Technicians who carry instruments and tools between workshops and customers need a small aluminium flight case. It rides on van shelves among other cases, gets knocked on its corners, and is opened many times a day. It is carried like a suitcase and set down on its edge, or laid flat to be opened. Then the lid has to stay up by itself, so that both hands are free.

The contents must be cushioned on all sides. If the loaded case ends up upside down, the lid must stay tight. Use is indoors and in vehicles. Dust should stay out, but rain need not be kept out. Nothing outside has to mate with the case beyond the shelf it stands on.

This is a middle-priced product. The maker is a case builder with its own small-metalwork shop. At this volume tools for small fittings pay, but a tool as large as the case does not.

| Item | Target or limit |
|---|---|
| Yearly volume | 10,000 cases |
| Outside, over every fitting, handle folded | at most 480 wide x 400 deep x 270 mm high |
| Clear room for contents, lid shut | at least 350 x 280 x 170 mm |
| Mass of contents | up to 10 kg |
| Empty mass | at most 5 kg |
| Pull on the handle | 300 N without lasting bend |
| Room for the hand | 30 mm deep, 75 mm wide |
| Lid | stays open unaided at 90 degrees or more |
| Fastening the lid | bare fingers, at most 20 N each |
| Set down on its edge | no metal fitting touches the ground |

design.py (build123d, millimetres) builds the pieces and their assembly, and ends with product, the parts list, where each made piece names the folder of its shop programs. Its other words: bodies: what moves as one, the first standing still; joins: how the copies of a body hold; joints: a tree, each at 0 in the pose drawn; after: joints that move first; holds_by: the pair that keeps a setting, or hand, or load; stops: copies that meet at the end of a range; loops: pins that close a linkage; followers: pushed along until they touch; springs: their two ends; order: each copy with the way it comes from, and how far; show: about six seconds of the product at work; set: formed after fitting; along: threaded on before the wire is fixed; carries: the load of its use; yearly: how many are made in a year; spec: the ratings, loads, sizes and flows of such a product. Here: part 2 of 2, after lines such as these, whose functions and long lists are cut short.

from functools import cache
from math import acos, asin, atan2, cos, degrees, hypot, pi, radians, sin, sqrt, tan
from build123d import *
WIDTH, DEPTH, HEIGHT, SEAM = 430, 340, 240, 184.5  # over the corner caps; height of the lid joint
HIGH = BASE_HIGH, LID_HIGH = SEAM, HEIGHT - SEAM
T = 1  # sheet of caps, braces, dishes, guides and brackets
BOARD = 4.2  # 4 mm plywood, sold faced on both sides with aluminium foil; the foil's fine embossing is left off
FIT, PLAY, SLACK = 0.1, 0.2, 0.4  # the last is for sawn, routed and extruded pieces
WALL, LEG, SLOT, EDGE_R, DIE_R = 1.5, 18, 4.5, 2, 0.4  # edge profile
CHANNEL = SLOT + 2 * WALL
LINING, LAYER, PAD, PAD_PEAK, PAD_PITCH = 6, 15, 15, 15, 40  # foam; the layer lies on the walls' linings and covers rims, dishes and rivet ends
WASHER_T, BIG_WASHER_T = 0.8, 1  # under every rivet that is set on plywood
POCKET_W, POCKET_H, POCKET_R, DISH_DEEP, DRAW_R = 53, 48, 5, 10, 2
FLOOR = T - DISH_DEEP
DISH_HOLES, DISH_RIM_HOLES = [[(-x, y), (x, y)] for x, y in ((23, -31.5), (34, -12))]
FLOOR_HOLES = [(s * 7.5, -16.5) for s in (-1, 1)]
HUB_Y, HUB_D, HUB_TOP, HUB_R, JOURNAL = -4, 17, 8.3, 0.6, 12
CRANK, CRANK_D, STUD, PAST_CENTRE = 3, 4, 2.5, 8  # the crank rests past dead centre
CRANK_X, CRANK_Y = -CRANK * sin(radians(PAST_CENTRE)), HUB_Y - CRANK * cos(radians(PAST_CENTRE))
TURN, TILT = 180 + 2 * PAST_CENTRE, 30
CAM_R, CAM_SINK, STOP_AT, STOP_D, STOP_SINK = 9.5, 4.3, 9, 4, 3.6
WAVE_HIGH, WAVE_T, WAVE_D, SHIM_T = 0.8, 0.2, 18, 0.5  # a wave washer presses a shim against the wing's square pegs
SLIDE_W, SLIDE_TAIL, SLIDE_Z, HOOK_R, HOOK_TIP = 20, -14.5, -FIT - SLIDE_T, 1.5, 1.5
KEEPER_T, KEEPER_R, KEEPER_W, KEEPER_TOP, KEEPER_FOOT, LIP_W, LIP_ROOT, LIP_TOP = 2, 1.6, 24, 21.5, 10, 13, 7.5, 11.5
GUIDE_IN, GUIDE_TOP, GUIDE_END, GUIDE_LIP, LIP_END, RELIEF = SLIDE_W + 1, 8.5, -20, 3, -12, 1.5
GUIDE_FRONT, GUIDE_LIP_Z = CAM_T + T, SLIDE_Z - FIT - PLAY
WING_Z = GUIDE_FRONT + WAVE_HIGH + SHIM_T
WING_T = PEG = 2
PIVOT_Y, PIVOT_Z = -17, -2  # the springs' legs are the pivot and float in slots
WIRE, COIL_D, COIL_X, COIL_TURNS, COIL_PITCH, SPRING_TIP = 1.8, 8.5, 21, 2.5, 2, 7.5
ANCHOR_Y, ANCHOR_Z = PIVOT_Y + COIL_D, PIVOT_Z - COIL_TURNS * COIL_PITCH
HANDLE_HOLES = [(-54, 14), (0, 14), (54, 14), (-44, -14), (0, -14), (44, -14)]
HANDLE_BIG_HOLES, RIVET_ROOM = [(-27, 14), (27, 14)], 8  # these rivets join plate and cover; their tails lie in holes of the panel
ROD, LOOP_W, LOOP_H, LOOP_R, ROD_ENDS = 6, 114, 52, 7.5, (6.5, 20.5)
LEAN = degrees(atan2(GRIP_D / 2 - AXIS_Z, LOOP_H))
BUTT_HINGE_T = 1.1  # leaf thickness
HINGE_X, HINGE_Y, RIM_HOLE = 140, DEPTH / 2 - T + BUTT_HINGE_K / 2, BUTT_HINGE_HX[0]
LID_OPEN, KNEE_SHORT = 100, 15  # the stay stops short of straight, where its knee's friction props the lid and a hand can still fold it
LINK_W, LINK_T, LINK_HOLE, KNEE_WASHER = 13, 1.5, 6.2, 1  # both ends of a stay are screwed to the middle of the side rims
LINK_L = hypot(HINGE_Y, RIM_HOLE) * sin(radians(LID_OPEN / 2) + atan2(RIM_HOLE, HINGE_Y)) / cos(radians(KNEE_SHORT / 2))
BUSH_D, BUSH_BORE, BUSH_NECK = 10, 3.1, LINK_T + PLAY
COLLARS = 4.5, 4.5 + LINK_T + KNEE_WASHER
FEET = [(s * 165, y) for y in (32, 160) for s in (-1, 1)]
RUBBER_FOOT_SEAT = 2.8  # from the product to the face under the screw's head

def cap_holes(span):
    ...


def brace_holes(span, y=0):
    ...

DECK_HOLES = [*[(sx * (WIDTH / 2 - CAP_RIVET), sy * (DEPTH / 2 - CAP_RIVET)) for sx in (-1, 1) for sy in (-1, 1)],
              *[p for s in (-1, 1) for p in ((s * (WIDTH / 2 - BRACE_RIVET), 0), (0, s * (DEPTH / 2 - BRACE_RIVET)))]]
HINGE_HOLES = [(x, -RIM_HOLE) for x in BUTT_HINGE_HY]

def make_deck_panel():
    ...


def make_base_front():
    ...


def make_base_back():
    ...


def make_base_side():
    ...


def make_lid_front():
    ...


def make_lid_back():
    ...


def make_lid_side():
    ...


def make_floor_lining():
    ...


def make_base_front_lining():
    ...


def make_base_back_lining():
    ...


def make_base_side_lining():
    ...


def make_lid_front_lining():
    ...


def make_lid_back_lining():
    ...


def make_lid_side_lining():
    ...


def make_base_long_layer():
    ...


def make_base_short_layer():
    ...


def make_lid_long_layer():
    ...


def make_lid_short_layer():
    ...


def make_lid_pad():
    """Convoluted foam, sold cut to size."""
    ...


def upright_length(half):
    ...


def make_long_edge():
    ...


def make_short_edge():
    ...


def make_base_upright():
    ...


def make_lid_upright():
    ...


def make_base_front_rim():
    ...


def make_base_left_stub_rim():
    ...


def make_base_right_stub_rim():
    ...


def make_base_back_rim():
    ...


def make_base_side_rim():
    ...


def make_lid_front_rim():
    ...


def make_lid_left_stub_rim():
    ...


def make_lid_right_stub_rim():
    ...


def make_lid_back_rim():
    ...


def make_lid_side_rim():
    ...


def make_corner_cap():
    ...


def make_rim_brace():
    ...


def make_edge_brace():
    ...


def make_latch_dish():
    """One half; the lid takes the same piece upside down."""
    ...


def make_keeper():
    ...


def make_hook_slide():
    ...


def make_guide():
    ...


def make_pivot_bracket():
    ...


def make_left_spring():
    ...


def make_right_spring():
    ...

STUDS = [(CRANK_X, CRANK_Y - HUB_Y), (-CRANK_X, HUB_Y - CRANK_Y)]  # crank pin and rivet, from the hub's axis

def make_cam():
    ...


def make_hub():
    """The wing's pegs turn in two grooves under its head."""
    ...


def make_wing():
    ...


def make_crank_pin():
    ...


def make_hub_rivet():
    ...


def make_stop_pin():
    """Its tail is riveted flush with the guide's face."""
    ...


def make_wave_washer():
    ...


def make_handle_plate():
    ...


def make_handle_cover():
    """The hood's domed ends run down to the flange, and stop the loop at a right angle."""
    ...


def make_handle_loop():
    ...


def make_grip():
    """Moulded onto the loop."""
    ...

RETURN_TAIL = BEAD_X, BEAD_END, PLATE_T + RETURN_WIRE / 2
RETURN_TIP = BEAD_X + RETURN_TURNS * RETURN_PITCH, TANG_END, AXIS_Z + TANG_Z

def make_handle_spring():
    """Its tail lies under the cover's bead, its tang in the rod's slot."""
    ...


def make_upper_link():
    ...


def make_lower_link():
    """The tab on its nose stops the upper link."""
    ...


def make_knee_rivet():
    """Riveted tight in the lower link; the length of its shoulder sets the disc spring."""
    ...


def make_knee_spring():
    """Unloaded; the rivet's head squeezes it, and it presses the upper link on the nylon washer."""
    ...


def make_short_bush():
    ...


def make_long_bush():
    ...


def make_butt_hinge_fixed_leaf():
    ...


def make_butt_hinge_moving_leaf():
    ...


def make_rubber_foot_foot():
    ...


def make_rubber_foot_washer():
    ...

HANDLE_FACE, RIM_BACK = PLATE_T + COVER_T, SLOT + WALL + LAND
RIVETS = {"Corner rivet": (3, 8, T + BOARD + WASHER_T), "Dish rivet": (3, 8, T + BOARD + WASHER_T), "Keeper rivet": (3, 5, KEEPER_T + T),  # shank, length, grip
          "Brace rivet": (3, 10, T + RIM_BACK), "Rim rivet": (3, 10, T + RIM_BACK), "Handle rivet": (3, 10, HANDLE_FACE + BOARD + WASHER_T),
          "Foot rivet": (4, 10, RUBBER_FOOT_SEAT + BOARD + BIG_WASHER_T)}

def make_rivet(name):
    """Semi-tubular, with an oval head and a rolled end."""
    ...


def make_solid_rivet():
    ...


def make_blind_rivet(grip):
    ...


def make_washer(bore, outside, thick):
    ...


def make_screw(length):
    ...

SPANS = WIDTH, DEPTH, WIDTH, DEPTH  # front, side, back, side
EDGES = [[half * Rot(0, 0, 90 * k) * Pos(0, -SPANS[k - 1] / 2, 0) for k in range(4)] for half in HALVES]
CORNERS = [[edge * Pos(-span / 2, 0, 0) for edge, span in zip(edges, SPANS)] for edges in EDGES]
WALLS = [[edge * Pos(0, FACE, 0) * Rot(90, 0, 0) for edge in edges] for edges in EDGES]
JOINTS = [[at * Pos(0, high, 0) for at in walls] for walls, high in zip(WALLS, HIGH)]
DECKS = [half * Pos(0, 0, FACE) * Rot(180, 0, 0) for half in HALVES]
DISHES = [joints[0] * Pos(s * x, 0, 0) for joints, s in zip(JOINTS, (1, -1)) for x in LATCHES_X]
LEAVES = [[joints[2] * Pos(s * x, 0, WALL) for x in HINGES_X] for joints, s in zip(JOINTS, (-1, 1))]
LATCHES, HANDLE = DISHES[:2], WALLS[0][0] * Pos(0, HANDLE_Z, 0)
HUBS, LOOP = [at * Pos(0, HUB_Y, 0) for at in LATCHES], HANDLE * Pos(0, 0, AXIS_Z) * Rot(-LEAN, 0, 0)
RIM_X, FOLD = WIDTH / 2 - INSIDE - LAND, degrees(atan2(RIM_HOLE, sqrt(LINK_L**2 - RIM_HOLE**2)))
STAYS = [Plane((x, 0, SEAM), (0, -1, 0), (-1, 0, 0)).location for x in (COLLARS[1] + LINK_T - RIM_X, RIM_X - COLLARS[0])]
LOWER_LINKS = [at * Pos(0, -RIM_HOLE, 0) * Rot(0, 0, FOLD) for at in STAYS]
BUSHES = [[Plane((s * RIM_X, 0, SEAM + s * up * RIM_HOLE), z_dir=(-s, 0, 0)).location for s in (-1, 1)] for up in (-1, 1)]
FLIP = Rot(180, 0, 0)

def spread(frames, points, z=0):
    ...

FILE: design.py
def shell_places(half, name):
    walls, rims = WALLS[half], [at * Pos(0, 0, WALL - CHANNEL / 2) for at in JOINTS[half]]
    linings = [at * Pos(0, 0, -BOARD) for at in walls]
    layers = [at * Pos(0, 0, -LINING) for at in linings]
    upright = Plane((T, T, T + LEG + (SLACK + upright_length(half)) / 2), (0, 0, 1), (0, 1, 0)).location
    places = {"front": walls[:1], "back": walls[2:3], "side": walls[1::2], "upright": [at * upright for at in CORNERS[half]],
              "front rim": rims[:1], "left stub rim": rims[:1], "right stub rim": rims[:1], "back rim": rims[2:3], "side rim": rims[1::2],
              "front lining": linings[:1], "back lining": linings[2:3], "side lining": linings[1::2],
              "long layer": layers[::2], "short layer": [layers[1], layers[3] * Pos(0, 0, -LAYER) * Rot(0, 180, 0)]}
    return {f"{name} {piece}": at for piece, at in places.items()}


def corner_rivets(z):
    return [at for half in (0, 1) for frame, holes in [(DECKS[half], DECK_HOLES), *zip(WALLS[half], map(cap_holes, SPANS))] for at in spread([frame], holes, z)]


AT = {
    **shell_places(0, "Base"), **shell_places(1, "Lid"),
    "Deck panel": DECKS,
    "Long edge": [at * Pos(0, T, T) for edges in EDGES for at in edges[::2]],
    "Short edge": [at * Pos(0, T, T) for edges in EDGES for at in edges[1::2]],
    "Corner cap": CORNERS[0] + CORNERS[1],
    "Edge brace": EDGES[0] + EDGES[1],
    "Rim brace": [at * Plane((0, 0, high), (0, 1, 0), (0, 0, -1)).location for corners, high in zip(CORNERS, HIGH) for at in corners],
    "Brace rivet": [at for joints in JOINTS for frame, span in zip(joints, SPANS) for at in spread([frame], brace_holes(span), T)],
    "Corner rivet": corner_rivets(T),
    "Corner washer": corner_rivets(-BOARD - WASHER_T),
    "Floor lining": [DECKS[0] * Pos(0, 0, -BOARD)],
    "Lid pad": [DECKS[1] * Pos(0, 0, -BOARD) * FLIP],
    "Latch dish": DISHES,
    "Rim rivet": spread(DISHES, DISH_RIM_HOLES, T),
    "Dish rivet": spread(DISHES, DISH_HOLES, T),
    "Dish washer": spread(DISHES, DISH_HOLES, -BOARD - WASHER_T),
    **dict.fromkeys(("Keeper", "Hook slide", "Guide", "Pivot bracket", "Left spring", "Right spring"), LATCHES),
    "Keeper rivet": spread(DISHES[2:], FLOOR_HOLES, FLOOR + KEEPER_T),
    "Bracket rivet": [at * FLIP for at in spread(LATCHES, FLOOR_HOLES, -DISH_DEEP)],
    "Cam": HUBS,
    "Hub": HUBS,
    "Wave washer": spread(HUBS, [(0, 0)], GUIDE_FRONT),
    "Shim": spread(HUBS, [(0, 0)], WING_Z - SHIM_T),
    "Stop pin": spread(HUBS, [(0, -STOP_AT)]),
    "Wing": spread(HUBS, [(0, 0)], WING_Z),
    "Crank pin": spread(HUBS, STUDS[:1]),
    "Hub rivet": spread(HUBS, STUDS[1:]),
    **dict.fromkeys(("Handle plate", "Handle cover", "Handle spring"), [HANDLE]),
    "Handle loop": [LOOP],
    "Grip": [LOOP * Pos(0, -LOOP_H, 0)],
    "Handle rivet": spread([HANDLE], HANDLE_HOLES, HANDLE_FACE),
    "Handle washer": spread([HANDLE], HANDLE_HOLES, -BOARD - WASHER_T),
    "Large handle rivet": spread([HANDLE], HANDLE_BIG_HOLES, HANDLE_FACE),
    **dict.fromkeys(("Foot", "Foot insert"), [at * FLIP for at in spread(WALLS[0][2:3], FEET)]),
    "Foot rivet": spread(WALLS[0][2:3], FEET, RUBBER_FOOT_SEAT),
    "Foot washer": spread(WALLS[0][2:3], FEET, -BOARD - BIG_WASHER_T),
    **dict.fromkeys(("Base leaf", "Lid leaf"), [at * Rot(0, 0, 90) for at in LEAVES[0]]),
    "Hinge rivet": spread(LEAVES[0] + LEAVES[1], HINGE_HOLES, BUTT_HINGE_T),
    "Lower link": LOWER_LINKS,
    "Upper link": [at * Pos(0, RIM_HOLE, LINK_T + KNEE_WASHER) * Rot(0, 0, -FOLD) for at in STAYS],
    "Knee washer": spread(LOWER_LINKS, [(LINK_L, 0)], LINK_T),
    "Knee spring": spread(LOWER_LINKS, [(LINK_L, 0)], 2 * LINK_T + KNEE_WASHER),
    "Knee rivet": [at * FLIP for at in spread(LOWER_LINKS, [(LINK_L, 0)], LINK_T)],
    "Short bush": BUSHES[0],
    "Long bush": BUSHES[1],
    "Short washer": spread(BUSHES[0], [(0, 0)], COLLARS[0] + BUSH_NECK),
    "Long washer": spread(BUSHES[1], [(0, 0)], COLLARS[1] + BUSH_NECK),
    "Short screw": spread(BUSHES[0], [(0, 0)], COLLARS[0] + BUSH_NECK + WASHER_T),
    "Long screw": spread(BUSHES[1], [(0, 0)], COLLARS[1] + BUSH_NECK + WASHER_T),
}


def placed(name, piece):
    return [at * piece for at in AT[name]]


if __name__ == "__main__":
    assembly = Compound(children=[
        *placed("Base front", make_base_front()),  # Base front
        *placed("Base back", make_base_back()),  # Base back
        *placed("Base side", make_base_side()),  # Base side
        *placed("Base upright", make_base_upright()),  # Base upright
        *placed("Base front rim", make_base_front_rim()),  # Base front rim
        *placed("Base left stub rim", make_base_left_stub_rim()),  # Base left stub rim
        *placed("Base right stub rim", make_base_right_stub_rim()),  # Base right stub rim
        *placed("Base back rim", make_base_back_rim()),  # Base back rim
        *placed("Base side rim", make_base_side_rim()),  # Base side rim
        *placed("Base front lining", make_base_front_lining()),  # Base front lining
        *placed("Base back lining", make_base_back_lining()),  # Base back lining
        *placed("Base side lining", make_base_side_lining()),  # Base side lining
        *placed("Base long layer", make_base_long_layer()),  # Base long layer
        *placed("Base short layer", make_base_short_layer()),  # Base short layer
        *placed("Lid front", make_lid_front()),  # Lid front
        *placed("Lid back", make_lid_back()),  # Lid back
        *placed("Lid side", make_lid_side()),  # Lid side
        *placed("Lid upright", make_lid_upright()),  # Lid upright
        *placed("Lid front rim", make_lid_front_rim()),  # Lid front rim
        *placed("Lid left stub rim", make_lid_left_stub_rim()),  # Lid left stub rim
        *placed("Lid right stub rim", make_lid_right_stub_rim()),  # Lid right stub rim
        *placed("Lid back rim", make_lid_back_rim()),  # Lid back rim
        *placed("Lid side rim", make_lid_side_rim()),  # Lid side rim
        *placed("Lid front lining", make_lid_front_lining()),  # Lid front lining
        *placed("Lid back lining", make_lid_back_lining()),  # Lid back lining
        *placed("Lid side lining", make_lid_side_lining()),  # Lid side lining
        *placed("Lid long layer", make_lid_long_layer()),  # Lid long layer
        *placed("Lid short layer", make_lid_short_layer()),  # Lid short layer
        *placed("Deck panel", make_deck_panel()),  # Deck panel
        *placed("Long edge", make_long_edge()),  # Long edge
        *placed("Short edge", make_short_edge()),  # Short edge
        *placed("Corner cap", make_corner_cap()),  # Corner cap
        *placed("Edge brace", make_edge_brace()),  # Edge brace
        *placed("Rim brace", make_rim_brace()),  # Rim brace
        *placed("Brace rivet", make_rivet("Brace rivet")),  # Brace rivet
        *placed("Corner rivet", make_rivet("Corner rivet")),  # Corner rivet
        *placed("Corner washer", make_washer(3.2, 9, WASHER_T)),  # Corner washer
        *placed("Floor lining", make_floor_lining()),  # Floor lining
        *placed("Lid pad", make_lid_pad()),  # Lid pad
        *placed("Latch dish", make_latch_dish()),  # Latch dish
        *placed("Rim rivet", make_rivet("Rim rivet")),  # Rim rivet
        *placed("Dish rivet", make_rivet("Dish rivet")),  # Dish rivet
        *placed("Dish washer", make_washer(3.2, 9, WASHER_T)),  # Dish washer
        *placed("Keeper", make_keeper()),  # Keeper
        *placed("Hook slide", make_hook_slide()),  # Hook slide
        *placed("Guide", make_guide()),  # Guide
        *placed("Pivot bracket", make_pivot_bracket()),  # Pivot bracket
        *placed("Left spring", make_left_spring()),  # Left spring
        *placed("Right spring", make_right_spring()),  # Right spring
        *placed("Keeper rivet", make_rivet("Keeper rivet")),  # Keeper rivet
        *placed("Bracket rivet", make_blind_rivet(2 * T)),  # Bracket rivet
        *placed("Cam", make_cam()),  # Cam
        *placed("Hub", make_hub()),  # Hub
        *placed("Wave washer", make_wave_washer()),  # Wave washer
        *placed("Shim", make_washer(JOURNAL, WAVE_D, SHIM_T)),  # Shim
        *placed("Stop pin", make_stop_pin()),  # Stop pin
        *placed("Wing", make_wing()),  # Wing
        *placed("Crank pin", make_crank_pin()),  # Crank pin
        *placed("Hub rivet", make_hub_rivet()),  # Hub rivet
        *placed("Handle plate", make_handle_plate()),  # Handle plate
        *placed("Handle cover", make_handle_cover()),  # Handle cover
        *placed("Handle spring", make_handle_spring()),  # Handle spring
        *placed("Handle loop", make_handle_loop()),  # Handle loop
        *placed("Grip", make_grip()),  # Grip
        *placed("Handle rivet", make_rivet("Handle rivet")),  # Handle rivet
        *placed("Handle washer", make_washer(3.2, 9, WASHER_T)),  # Handle washer
        *placed("Large handle rivet", make_solid_rivet()),  # Large handle rivet
        *placed("Foot", make_rubber_foot_foot()),  # Foot
        *placed("Foot insert", make_rubber_foot_washer()),  # Foot insert
        *placed("Foot rivet", make_rivet("Foot rivet")),  # Foot rivet
        *placed("Foot washer", make_washer(4.3, 12, BIG_WASHER_T)),  # Foot washer
        *placed("Base leaf", make_butt_hinge_fixed_leaf()),  # Base leaf
        *placed("Lid leaf", make_butt_hinge_moving_leaf()),  # Lid leaf
        *placed("Hinge rivet", make_blind_rivet(BUTT_HINGE_T + WALL + RIM_BACK)),  # Hinge rivet
        *placed("Lower link", make_lower_link()),  # Lower link

        *placed("Upper link", make_upper_link()),  # Upper link
        *placed("Knee washer", make_washer(6.4, 12, KNEE_WASHER)),  # Knee washer
        *placed("Knee spring", make_knee_spring()),  # Knee spring
        *placed("Knee rivet", make_knee_rivet()),  # Knee rivet
        *placed("Short bush", make_short_bush()),  # Short bush
        *placed("Long bush", make_long_bush()),  # Long bush
        *placed("Short washer", make_washer(3.2, 9, WASHER_T)),  # Short washer
        *placed("Long washer", make_washer(3.2, 9, WASHER_T)),  # Long washer
        *placed("Short screw", make_screw(12)),  # Short screw
        *placed("Long screw", make_screw(14)),  # Long screw
    ])


# ---- The product

def copies(piece, half=None):
    """The names of a piece's copies: all, or those of the first or second half of its list."""
    names = [f"{piece}-{n + 1}" for n in range(len(AT[piece]))]
    return names if half is None else names[half * len(names) // 2:(half + 1) * len(names) // 2]


def put(piece, way, travel, half=None):
    """A step for each copy; way is in the piece's own axes."""
    return [{"put": [name], "from": direction(at, way), "travel": travel} for name, at in zip(copies(piece), AT[piece]) if name in copies(piece, half)]


def point(at, *xyz):
    return [round(v, 3) for v in (at * Pos(*xyz)).position]


def direction(at, way):
    return [round(b - a, 3) for a, b in zip(point(at, 0, 0, 0), point(at, *way))]


X, Y, Z, FRONT, BACKWARD, OUTWARD = (1, 0, 0), (0, 1, 0), (0, 0, 1), (0, -1, 0), (0, 0, -1), (-1, -1, -1)
RIMS, LININGS = ("front rim", "left stub rim", "right stub rim", "back rim", "side rim"), ("front lining", "back lining", "side lining")


def riveted(kind, half=None):
    """Each washer lies on the riveter's anvil, and its rivet follows."""
    return [step for pair in zip(put(f"{kind} washer", BACKWARD, 10, half), put(f"{kind} rivet", Z, 20, half)) for step in pair]


def unit(name, steps, way, travel):
    """Built aside, and put in as one."""
    return [{"group": name, "steps": steps}, {"put": [f"@{name}"], "from": way, "travel": travel}]


def shell_steps(half, name):
    return [*put("Deck panel", Z, 10, half), *put("Long edge", (0, -1, 0), 30, half), *put("Short edge", (0, -1, 0), 30, half),
            *[step for piece in ("front", "back", "side") for step in put(f"{name} {piece}", Y, 30)], *put(f"{name} upright", X, HIGH[half]),
            *[step for piece in RIMS for step in put(f"{name} {piece}", Y, 20)], *put("Rim brace", OUTWARD, 60, half), *put("Brace rivet", Z, 15, half),
            *put("Corner cap", OUTWARD, 70, half), *put("Edge brace", (0, -1, -1), 50, half), *riveted("Corner", half)]

def latch_steps(k):
    return [*put("Guide", Z, 10, k), *put("Cam", Y, 30, k), *put("Stop pin", BACKWARD, 15, k), *put("Wave washer", Z, 10, k), *put("Shim", Z, 10, k),
            *put("Wing", Z, 10, k), *put("Hub", Z, 15, k), *put("Hub rivet", BACKWARD, 20, k), *put("Hook slide", Y, 35, k), *put("Crank pin", BACKWARD, 20, k),
            *put("Pivot bracket", BACKWARD, 20, k), *put("Left spring", (-1, 0, 0), 25, k), *put("Right spring", X, 25, k),
            {"put": [f"Latch dish-{k + 1}"], "from": Y, "travel": 25}, *put("Bracket rivet", Z, 15, k)]


def keeper_steps(k):
    return [{"put": [f"Latch dish-{k + 3}"]}, *put("Keeper", Z, 15, k), *put("Keeper rivet", Z, 15, k)]


def dish_steps(half, name, steps):
    return [*[step for k, side in enumerate(HANDS) for step in unit(f"{side} {name}", steps(k), FRONT, 25)], *put("Rim rivet", Z, 15, half), *riveted("Dish", half)]


def handle_steps():
    loop = [{"put": ["Handle loop-1"]}, *put("Grip", Z, 15),  # moulded onto the loop
            {"put": ["Handle spring-1"], "path": [[ROD_ENDS[1] - RETURN_TIP[0] - 1, 0, 0], [0, -20, 0]]}]
    return [*put("Handle plate", Z, 10), *unit("loop", loop, FRONT, 20), *put("Handle cover", Z, 20), *put("Large handle rivet", Z, 20)]


def lining_steps(name):
    return [*[step for piece in LININGS for step in put(f"{name} {piece}", BACKWARD, 20)],
            *put(f"{name} short layer", Y, 200), *put(f"{name} long layer", BACKWARD, 20)]


def stay_steps(k, side, lower, upper):
    """lower and upper are the kinds of bush at the stay's two ends."""
    links = [step for piece in ("Lower link", "Knee washer", "Upper link", "Knee spring") for step in put(piece, Z, 10, k)]
    bushes = [*put(f"{lower} bush", BACKWARD, 10, k), *put(f"{upper} bush", BACKWARD, 10, k)]
    return [*unit(f"{side} stay", [*links, *put("Knee rivet", BACKWARD, 15, k), *bushes], Z, 30), *screw_steps(lower, k)]


def screw_steps(kind, k):
    screw = f"{kind} screw-{k + 1}"
    return unit(f"{screw} with washer", [{"put": [screw]}, *put(f"{kind} washer", BACKWARD, 15, k)], direction(AT[f"{kind} screw"][k], Z), 15)


def made(material, finish, *names):
    return {name: {"folder": name.lower().replace(" ", "_"), "material": material, "finish": finish} for name in names}


def bought(name, finish="zinc steel", material="mild steel", **more):
    return {"bought": name, "material": material, "finish": finish, **more}


def both(*pieces):
    return [f"{half} {piece}" for half in ("Base", "Lid") for piece in pieces]


def latch_joints(k, side):
    at, n, opened = LATCHES[k], k + 1, {f"{side} wing": 90, f"{side} turn": TURN}
    return [
        {"name": f"{side} tilt", "type": "hinge", "on": "base", "moves": f"{side} guide", "at": point(at, 0, PIVOT_Y, PIVOT_Z), "axis": X, "range": [0, TILT],
         "after": opened, "holds_by": "hand"},  # the pivot also floats in its slots against the springs
        {"name": f"{side} turn", "type": "hinge", "on": f"{side} guide", "moves": f"{side} hub", "at": point(at, 0, HUB_Y, 0), "axis": [0, -1, 0], "range": [0, TURN],
         "after": {f"{side} wing": 90}, "holds_by": [f"Cam-{n}", f"Guide-{n}"]},
        {"name": f"{side} hook", "type": "slide", "on": f"{side} guide", "moves": f"{side} slide", "at": point(at, 0, CRANK_Y, SLIDE_Z / 2), "axis": Z},
        {"name": f"{side} wing", "type": "hinge", "on": f"{side} hub", "moves": f"{side} key", "at": point(at, 0, HUB_Y, WING_Z + WING_T / 2), "axis": [-1, 0, 0],
         "range": [0, 180], "holds_by": [f"Shim-{n}", f"Wing-{n}"]},
        {"name": f"{side} detent", "type": "slide", "on": f"{side} hub", "moves": f"{side} shim", "at": point(at, 0, HUB_Y, WING_Z), "axis": [0, -1, 0],
         "range": [round(PEG * (1 - sqrt(2)) / 2, 2), 0]}]


def stay_joints(k, side):
    return [{"name": f"{side} stay", "type": "hinge", "on": "base", "moves": f"{side} lower link", "at": point(AT["Lower link"][k], 0, 0, LINK_T / 2), "axis": X},
            {"name": f"{side} knee", "type": "hinge", "on": f"{side} lower link", "moves": f"{side} upper link", "at": point(AT["Knee washer"][k], 0, 0, 0), "axis": X,
             "holds_by": [f"Knee washer-{k + 1}", f"Upper link-{k + 1}"]}]


HANDS = "left", "right"
SHARED = ("Deck panel", "Long edge", "Short edge", "Corner cap", "Edge brace", "Rim brace", "Corner rivet", "Corner washer", "Latch dish", "Dish rivet", "Dish washer",
          "Brace rivet", "Rim rivet", "Hinge rivet")
MOVING = {"guide": ("Guide", "Stop pin", "Wave washer"), "hub": ("Hub", "Cam", "Crank pin", "Hub rivet"), "slide": ("Hook slide",), "key": ("Wing",),
          "shim": ("Shim",), "lower link": ("Lower link", "Knee washer", "Knee spring", "Knee rivet"), "upper link": ("Upper link",)}
LID = [*[name for piece in SHARED for name in copies(piece, 1)], *[name for piece in AT if piece.startswith(("Lid", "Keeper")) for name in copies(piece)]]
UNLATCHED = {f"{side} {joint}": angle for side in HANDS for joint, angle in (("wing", 90), ("turn", TURN), ("tilt", TILT))}
RUBBER_FOOT = "rubber foot 20 x 10, screw hole M4, 9 kg"

product = {
    "name": "Aluminium flight case",
    "yearly": 10000,
    "pieces": {
        **made("plywood", "aluminium", "Deck panel", *both("front", "back", "side")),
        **made("aluminium 6063-T6", "anodised aluminium", "Long edge", "Short edge", *both("upright", *RIMS)),
        **made("foam", "#2b2c2e foam", "Floor lining", *both(*LININGS, "short layer")),
        **made("steel DC01", "chrome", "Corner cap", "Edge brace", "Rim brace", "Latch dish", "Keeper", "Hook slide", "Guide", "Pivot bracket", "Handle plate", "Handle cover"),
        **made("structural steel S355", "chrome", "Handle loop"),
        **made("case-hardening steel 16MnCr5", "chrome", "Wing"),
        **made("steel DC01", "zinc steel", "Cam", "Lower link", "Upper link"),
        **made("zinc", "chrome", "Hub"),
        **{name: {**entry, "set": True} for name, entry in made("cold-heading steel C10C", "nickel", "Crank pin", "Hub rivet", "Stop pin", "Knee rivet").items()},
        **made("cold-heading steel C10C", "zinc steel", "Short bush", "Long bush"),
        **made("stainless spring steel 301", "stainless steel", "Left spring", "Right spring", "Handle spring"),
        **made("TPE", "black rubber", "Grip"),
        **{name: bought(f"semi-tubular rivet {d} x {length}, oval head, steel", "nickel", set=True) for name, (d, length, _) in RIVETS.items()},
        "Hinge rivet": bought("blind rivet 3.2 x 14, dome, aluminium, grip 9 to 11", "aluminium", "aluminium", set=True),  # in the hinges' screw holes
        "Large handle rivet": {"bought": f"RIVET 4x{HANDLE_FACE:g}", "finish": "nickel"},
        "Bracket rivet": bought("steel blind rivet 3.2 x 6, dome, zinc steel, grip 0.5 to 3", set=True),
        **dict.fromkeys(("Corner washer", "Dish washer", "Handle washer", "Short washer", "Long washer"), bought("large washer ISO7093 M3, 9 x 0.8, zinc steel")),
        "Foot": bought(RUBBER_FOOT, "black rubber", "rubber", grams=2.8),
        "Foot insert": bought(RUBBER_FOOT),
        "Foot washer": bought("large washer ISO7093 M4, 12 x 1, zinc steel"),
        "Knee washer": bought("plastic washer M6, 6.4 x 12 x 1, thin, nylon", "white plastic", "nylon"),
        "Knee spring": bought("disc spring DIN 2093 C, 12.5 x 6.2 x 0.35, 151 N", "blackened steel", "spring steel", flexible=True),
        "Wave washer": bought("wave spring washer 12 x 18 x 0.2, for 12 mm shaft, 25 N", "bright steel", "spring steel", flexible=True),
        "Shim": bought("shim ring 12 x 18 x 0.5, steel, DIN 988", "bright steel"),
        "Short screw": {"bought": "ISO7045 M3x12"},
        "Long screw": {"bought": "ISO7045 M3x14"},
        **dict.fromkeys(("Base leaf", "Lid leaf"), bought("butt hinge 50 x 30 x 1.1, steel, 2 screws a leaf, 6 kg a pair")),
        "Lid pad": bought("convoluted polyurethane foam 30 mm, 375 x 285", "#3a3b3e foam", "foam", grams=58),
        "Base long layer": bought("polyurethane foam 15 mm, 375 x 172, 30 kg/m3, cut to size", "#2b2c2e foam", "foam", grams=29),
        "Lid long layer": bought("polyurethane foam 15 mm, 375 x 47, 30 kg/m3, cut to size", "#2b2c2e foam", "foam", grams=8),
    },
    "bodies": {
        "base": ["Deck panel-1"],
        "lid": [*LID, *[f"{kind} {piece}-{n}" for kind, n in (("Short", 1), ("Long", 2)) for piece in ("bush", "washer", "screw")]],
        "loop": ["Handle loop-1", "Grip-1"],
        **{f"{side} {body}": [f"{piece}-{k + 1}" for piece in pieces] for k, side in enumerate(HANDS) for body, pieces in MOVING.items()},
    },
    "joins": [
        *[[name, f"{half} {'front' if 'stub' in piece else piece.split()[0]}-{n + 1}", "glue"]
          for half in ("Base", "Lid") for piece in RIMS + LININGS for n, name in enumerate(copies(f"{half} {piece}"))],
        *[[f"{half} {upper}", f"{half} {under}", "glue"] for half in ("Base", "Lid") for upper, under in (
            ("long layer-1", "front lining-1"), ("long layer-2", "back lining-1"), ("short layer-1", "side lining-1"), ("short layer-2", "side lining-2"))],
        ["Floor lining-1", "Deck panel-1", "glue"], ["Lid pad-1", "Deck panel-2", "glue"], ["Grip-1", "Handle loop-1", "overmould"],
        *[[f"{stud}-{n}", f"{seat}-{n}", "stake"] for n in (1, 2)
          for stud, seat in (("Crank pin", "Hub"), ("Hub rivet", "Hub"), ("Stop pin", "Guide"), ("Knee rivet", "Lower link"))],
        *[[f"{kind} screw-{n}", f"{half} side rim-{side}", "glue"]  # thread locker
          for kind, n, half, side in (("Long", 1, "Base", 2), ("Short", 2, "Base", 1), ("Short", 1, "Lid", 1), ("Long", 2, "Lid", 2))],
    ],
    "joints": [
        {"name": "lid", "type": "hinge", "on": "base", "moves": "lid", "at": [0, HINGE_Y, SEAM], "axis": [-1, 0, 0], "range": [0, LID_OPEN], "after": UNLATCHED,
         "holds_by": "hand"},  # fully open it leans past its balance; the stays' knees hold it from about 65 degrees up
        {"name": "handle", "type": "hinge", "on": "base", "moves": "loop", "at": point(LOOP, 0, 0, 0), "axis": [-1, 0, 0], "range": [0, round(90 - LEAN)]},
        *[joint for k, side in enumerate(HANDS) for joint in latch_joints(k, side) + stay_joints(k, side)],
    ],
    "loops": [loop for k, side in enumerate(HANDS) for loop in (
        {"between": [f"{side} slide", f"{side} hub"], "type": "slot", "at": point(AT["Crank pin"][k], 0, 0, SLIDE_Z / 2), "axis": Y, "along": X},
        {"between": [f"{side} upper link", "lid"], "at": point(AT["Upper link"][k], 0, 0, LINK_T / 2), "axis": X})],
    "stops": [
        {"joint": "lid", "at": 0, "between": ["Lid front rim-1", "Base front rim-1"]},
        {"joint": "lid", "at": LID_OPEN, "between": ["Upper link-1", "Lower link-1"]},
        {"joint": "handle", "at": 0, "between": ["Grip-1", "Base front-1"]},
        {"joint": "handle", "at": round(90 - LEAN), "between": ["Handle loop-1", "Handle cover-1"]},
        *[{"joint": f"{side} {joint}", "at": at, "between": [f"{a}-{k + 1}", f"{b}-{k + 1}"]} for k, side in enumerate(HANDS) for joint, at, a, b in (
            ("turn", 0, "Cam", "Stop pin"), ("turn", TURN, "Cam", "Stop pin"), ("tilt", TILT, "Guide", "Pivot bracket"))],
    ],
    "followers": [{"joint": f"{side} detent", "between": [f"Shim-{k + 1}", f"Wing-{k + 1}"], "toward": 1} for k, side in enumerate(HANDS)],
    "springs": [
        {"copy": "Handle spring-1", "from": ["base", point(HANDLE, *RETURN_TAIL)], "to": ["loop", point(HANDLE, *RETURN_TIP)]},
        *[{"copy": f"{spring} spring-{k + 1}", "from": ["base", point(LATCHES[k], s * SPRING_TIP, ANCHOR_Y, ANCHOR_Z)],
           "to": [f"{side} guide", point(LATCHES[k], s * GUIDE_IN / 2, PIVOT_Y, PIVOT_Z)]} for k, side in enumerate(HANDS) for spring, s in (("Left", -1), ("Right", 1))],
        *[{"copy": f"Wave washer-{k + 1}", "from": [f"{side} guide", point(HUBS[k], 0, 0, GUIDE_FRONT)],
           "to": [f"{side} shim", point(HUBS[k], 0, 0, WING_Z - SHIM_T)]} for k, side in enumerate(HANDS)],
    ],
    "order": [
        *shell_steps(0, "Base"), *dish_steps(0, "latch", latch_steps), *unit("handle", handle_steps(), FRONT, 20), *riveted("Handle"),
        *[{"put": list(foot), "from": Y, "travel": 15} for foot in zip(copies("Foot"), copies("Foot insert"))], *riveted("Foot"),
        *put("Floor lining", BACKWARD, 200), *lining_steps("Base"), *stay_steps(0, "left", "Long", "Short"), *stay_steps(1, "right", "Short", "Long"),
        {"group": "lid", "steps": [*shell_steps(1, "Lid"), *dish_steps(1, "keeper", keeper_steps), *lining_steps("Lid"), *put("Lid pad", Z, 60)]},
        {"put": ["@lid"], "from": Z, "travel": 40},  # the latches are open and tipped out
        *[{"put": list(leaves), "from": Y, "travel": 15} for leaves in zip(copies("Base leaf"), copies("Lid leaf"))], *put("Hinge rivet", Z, 20),
        *screw_steps("Short", 0), *screw_steps("Long", 1),  # with the lid swung open on its hinges
    ],
    "show": [
        {"move": {"handle": 85}, "seconds": 0.7},
        {"move": {"handle": 0, **{f"{side} wing": 90 for side in HANDS}}, "seconds": 0.7},
        {"move": {f"{side} turn": TURN for side in HANDS}, "seconds": 1.3},
        {"move": {f"{side} tilt": TILT for side in HANDS}, "seconds": 0.6},
        {"move": {"lid": LID_OPEN}, "seconds": 2.5},
    ],
    "carries": [{"on": ["Deck panel-1"], "newtons": 110}],
    "spec": {
        "size": [WIDTH, None, HEIGHT],
        "loads": [{"on": "Grip-1", "newtons": 300, "way": [0, -1, 0]},  # twice the loaded weight of 15 kg
                  {"joint": "handle", "newtons": 75}],  # against its stop, as the loaded case is raised from lying flat
        "work": [{"drive": f"{side} turn", "by": "finger", "out": f"{side} hook", "travel": 2 * CRANK, "newtons": 60} for side in HANDS],
    },
}
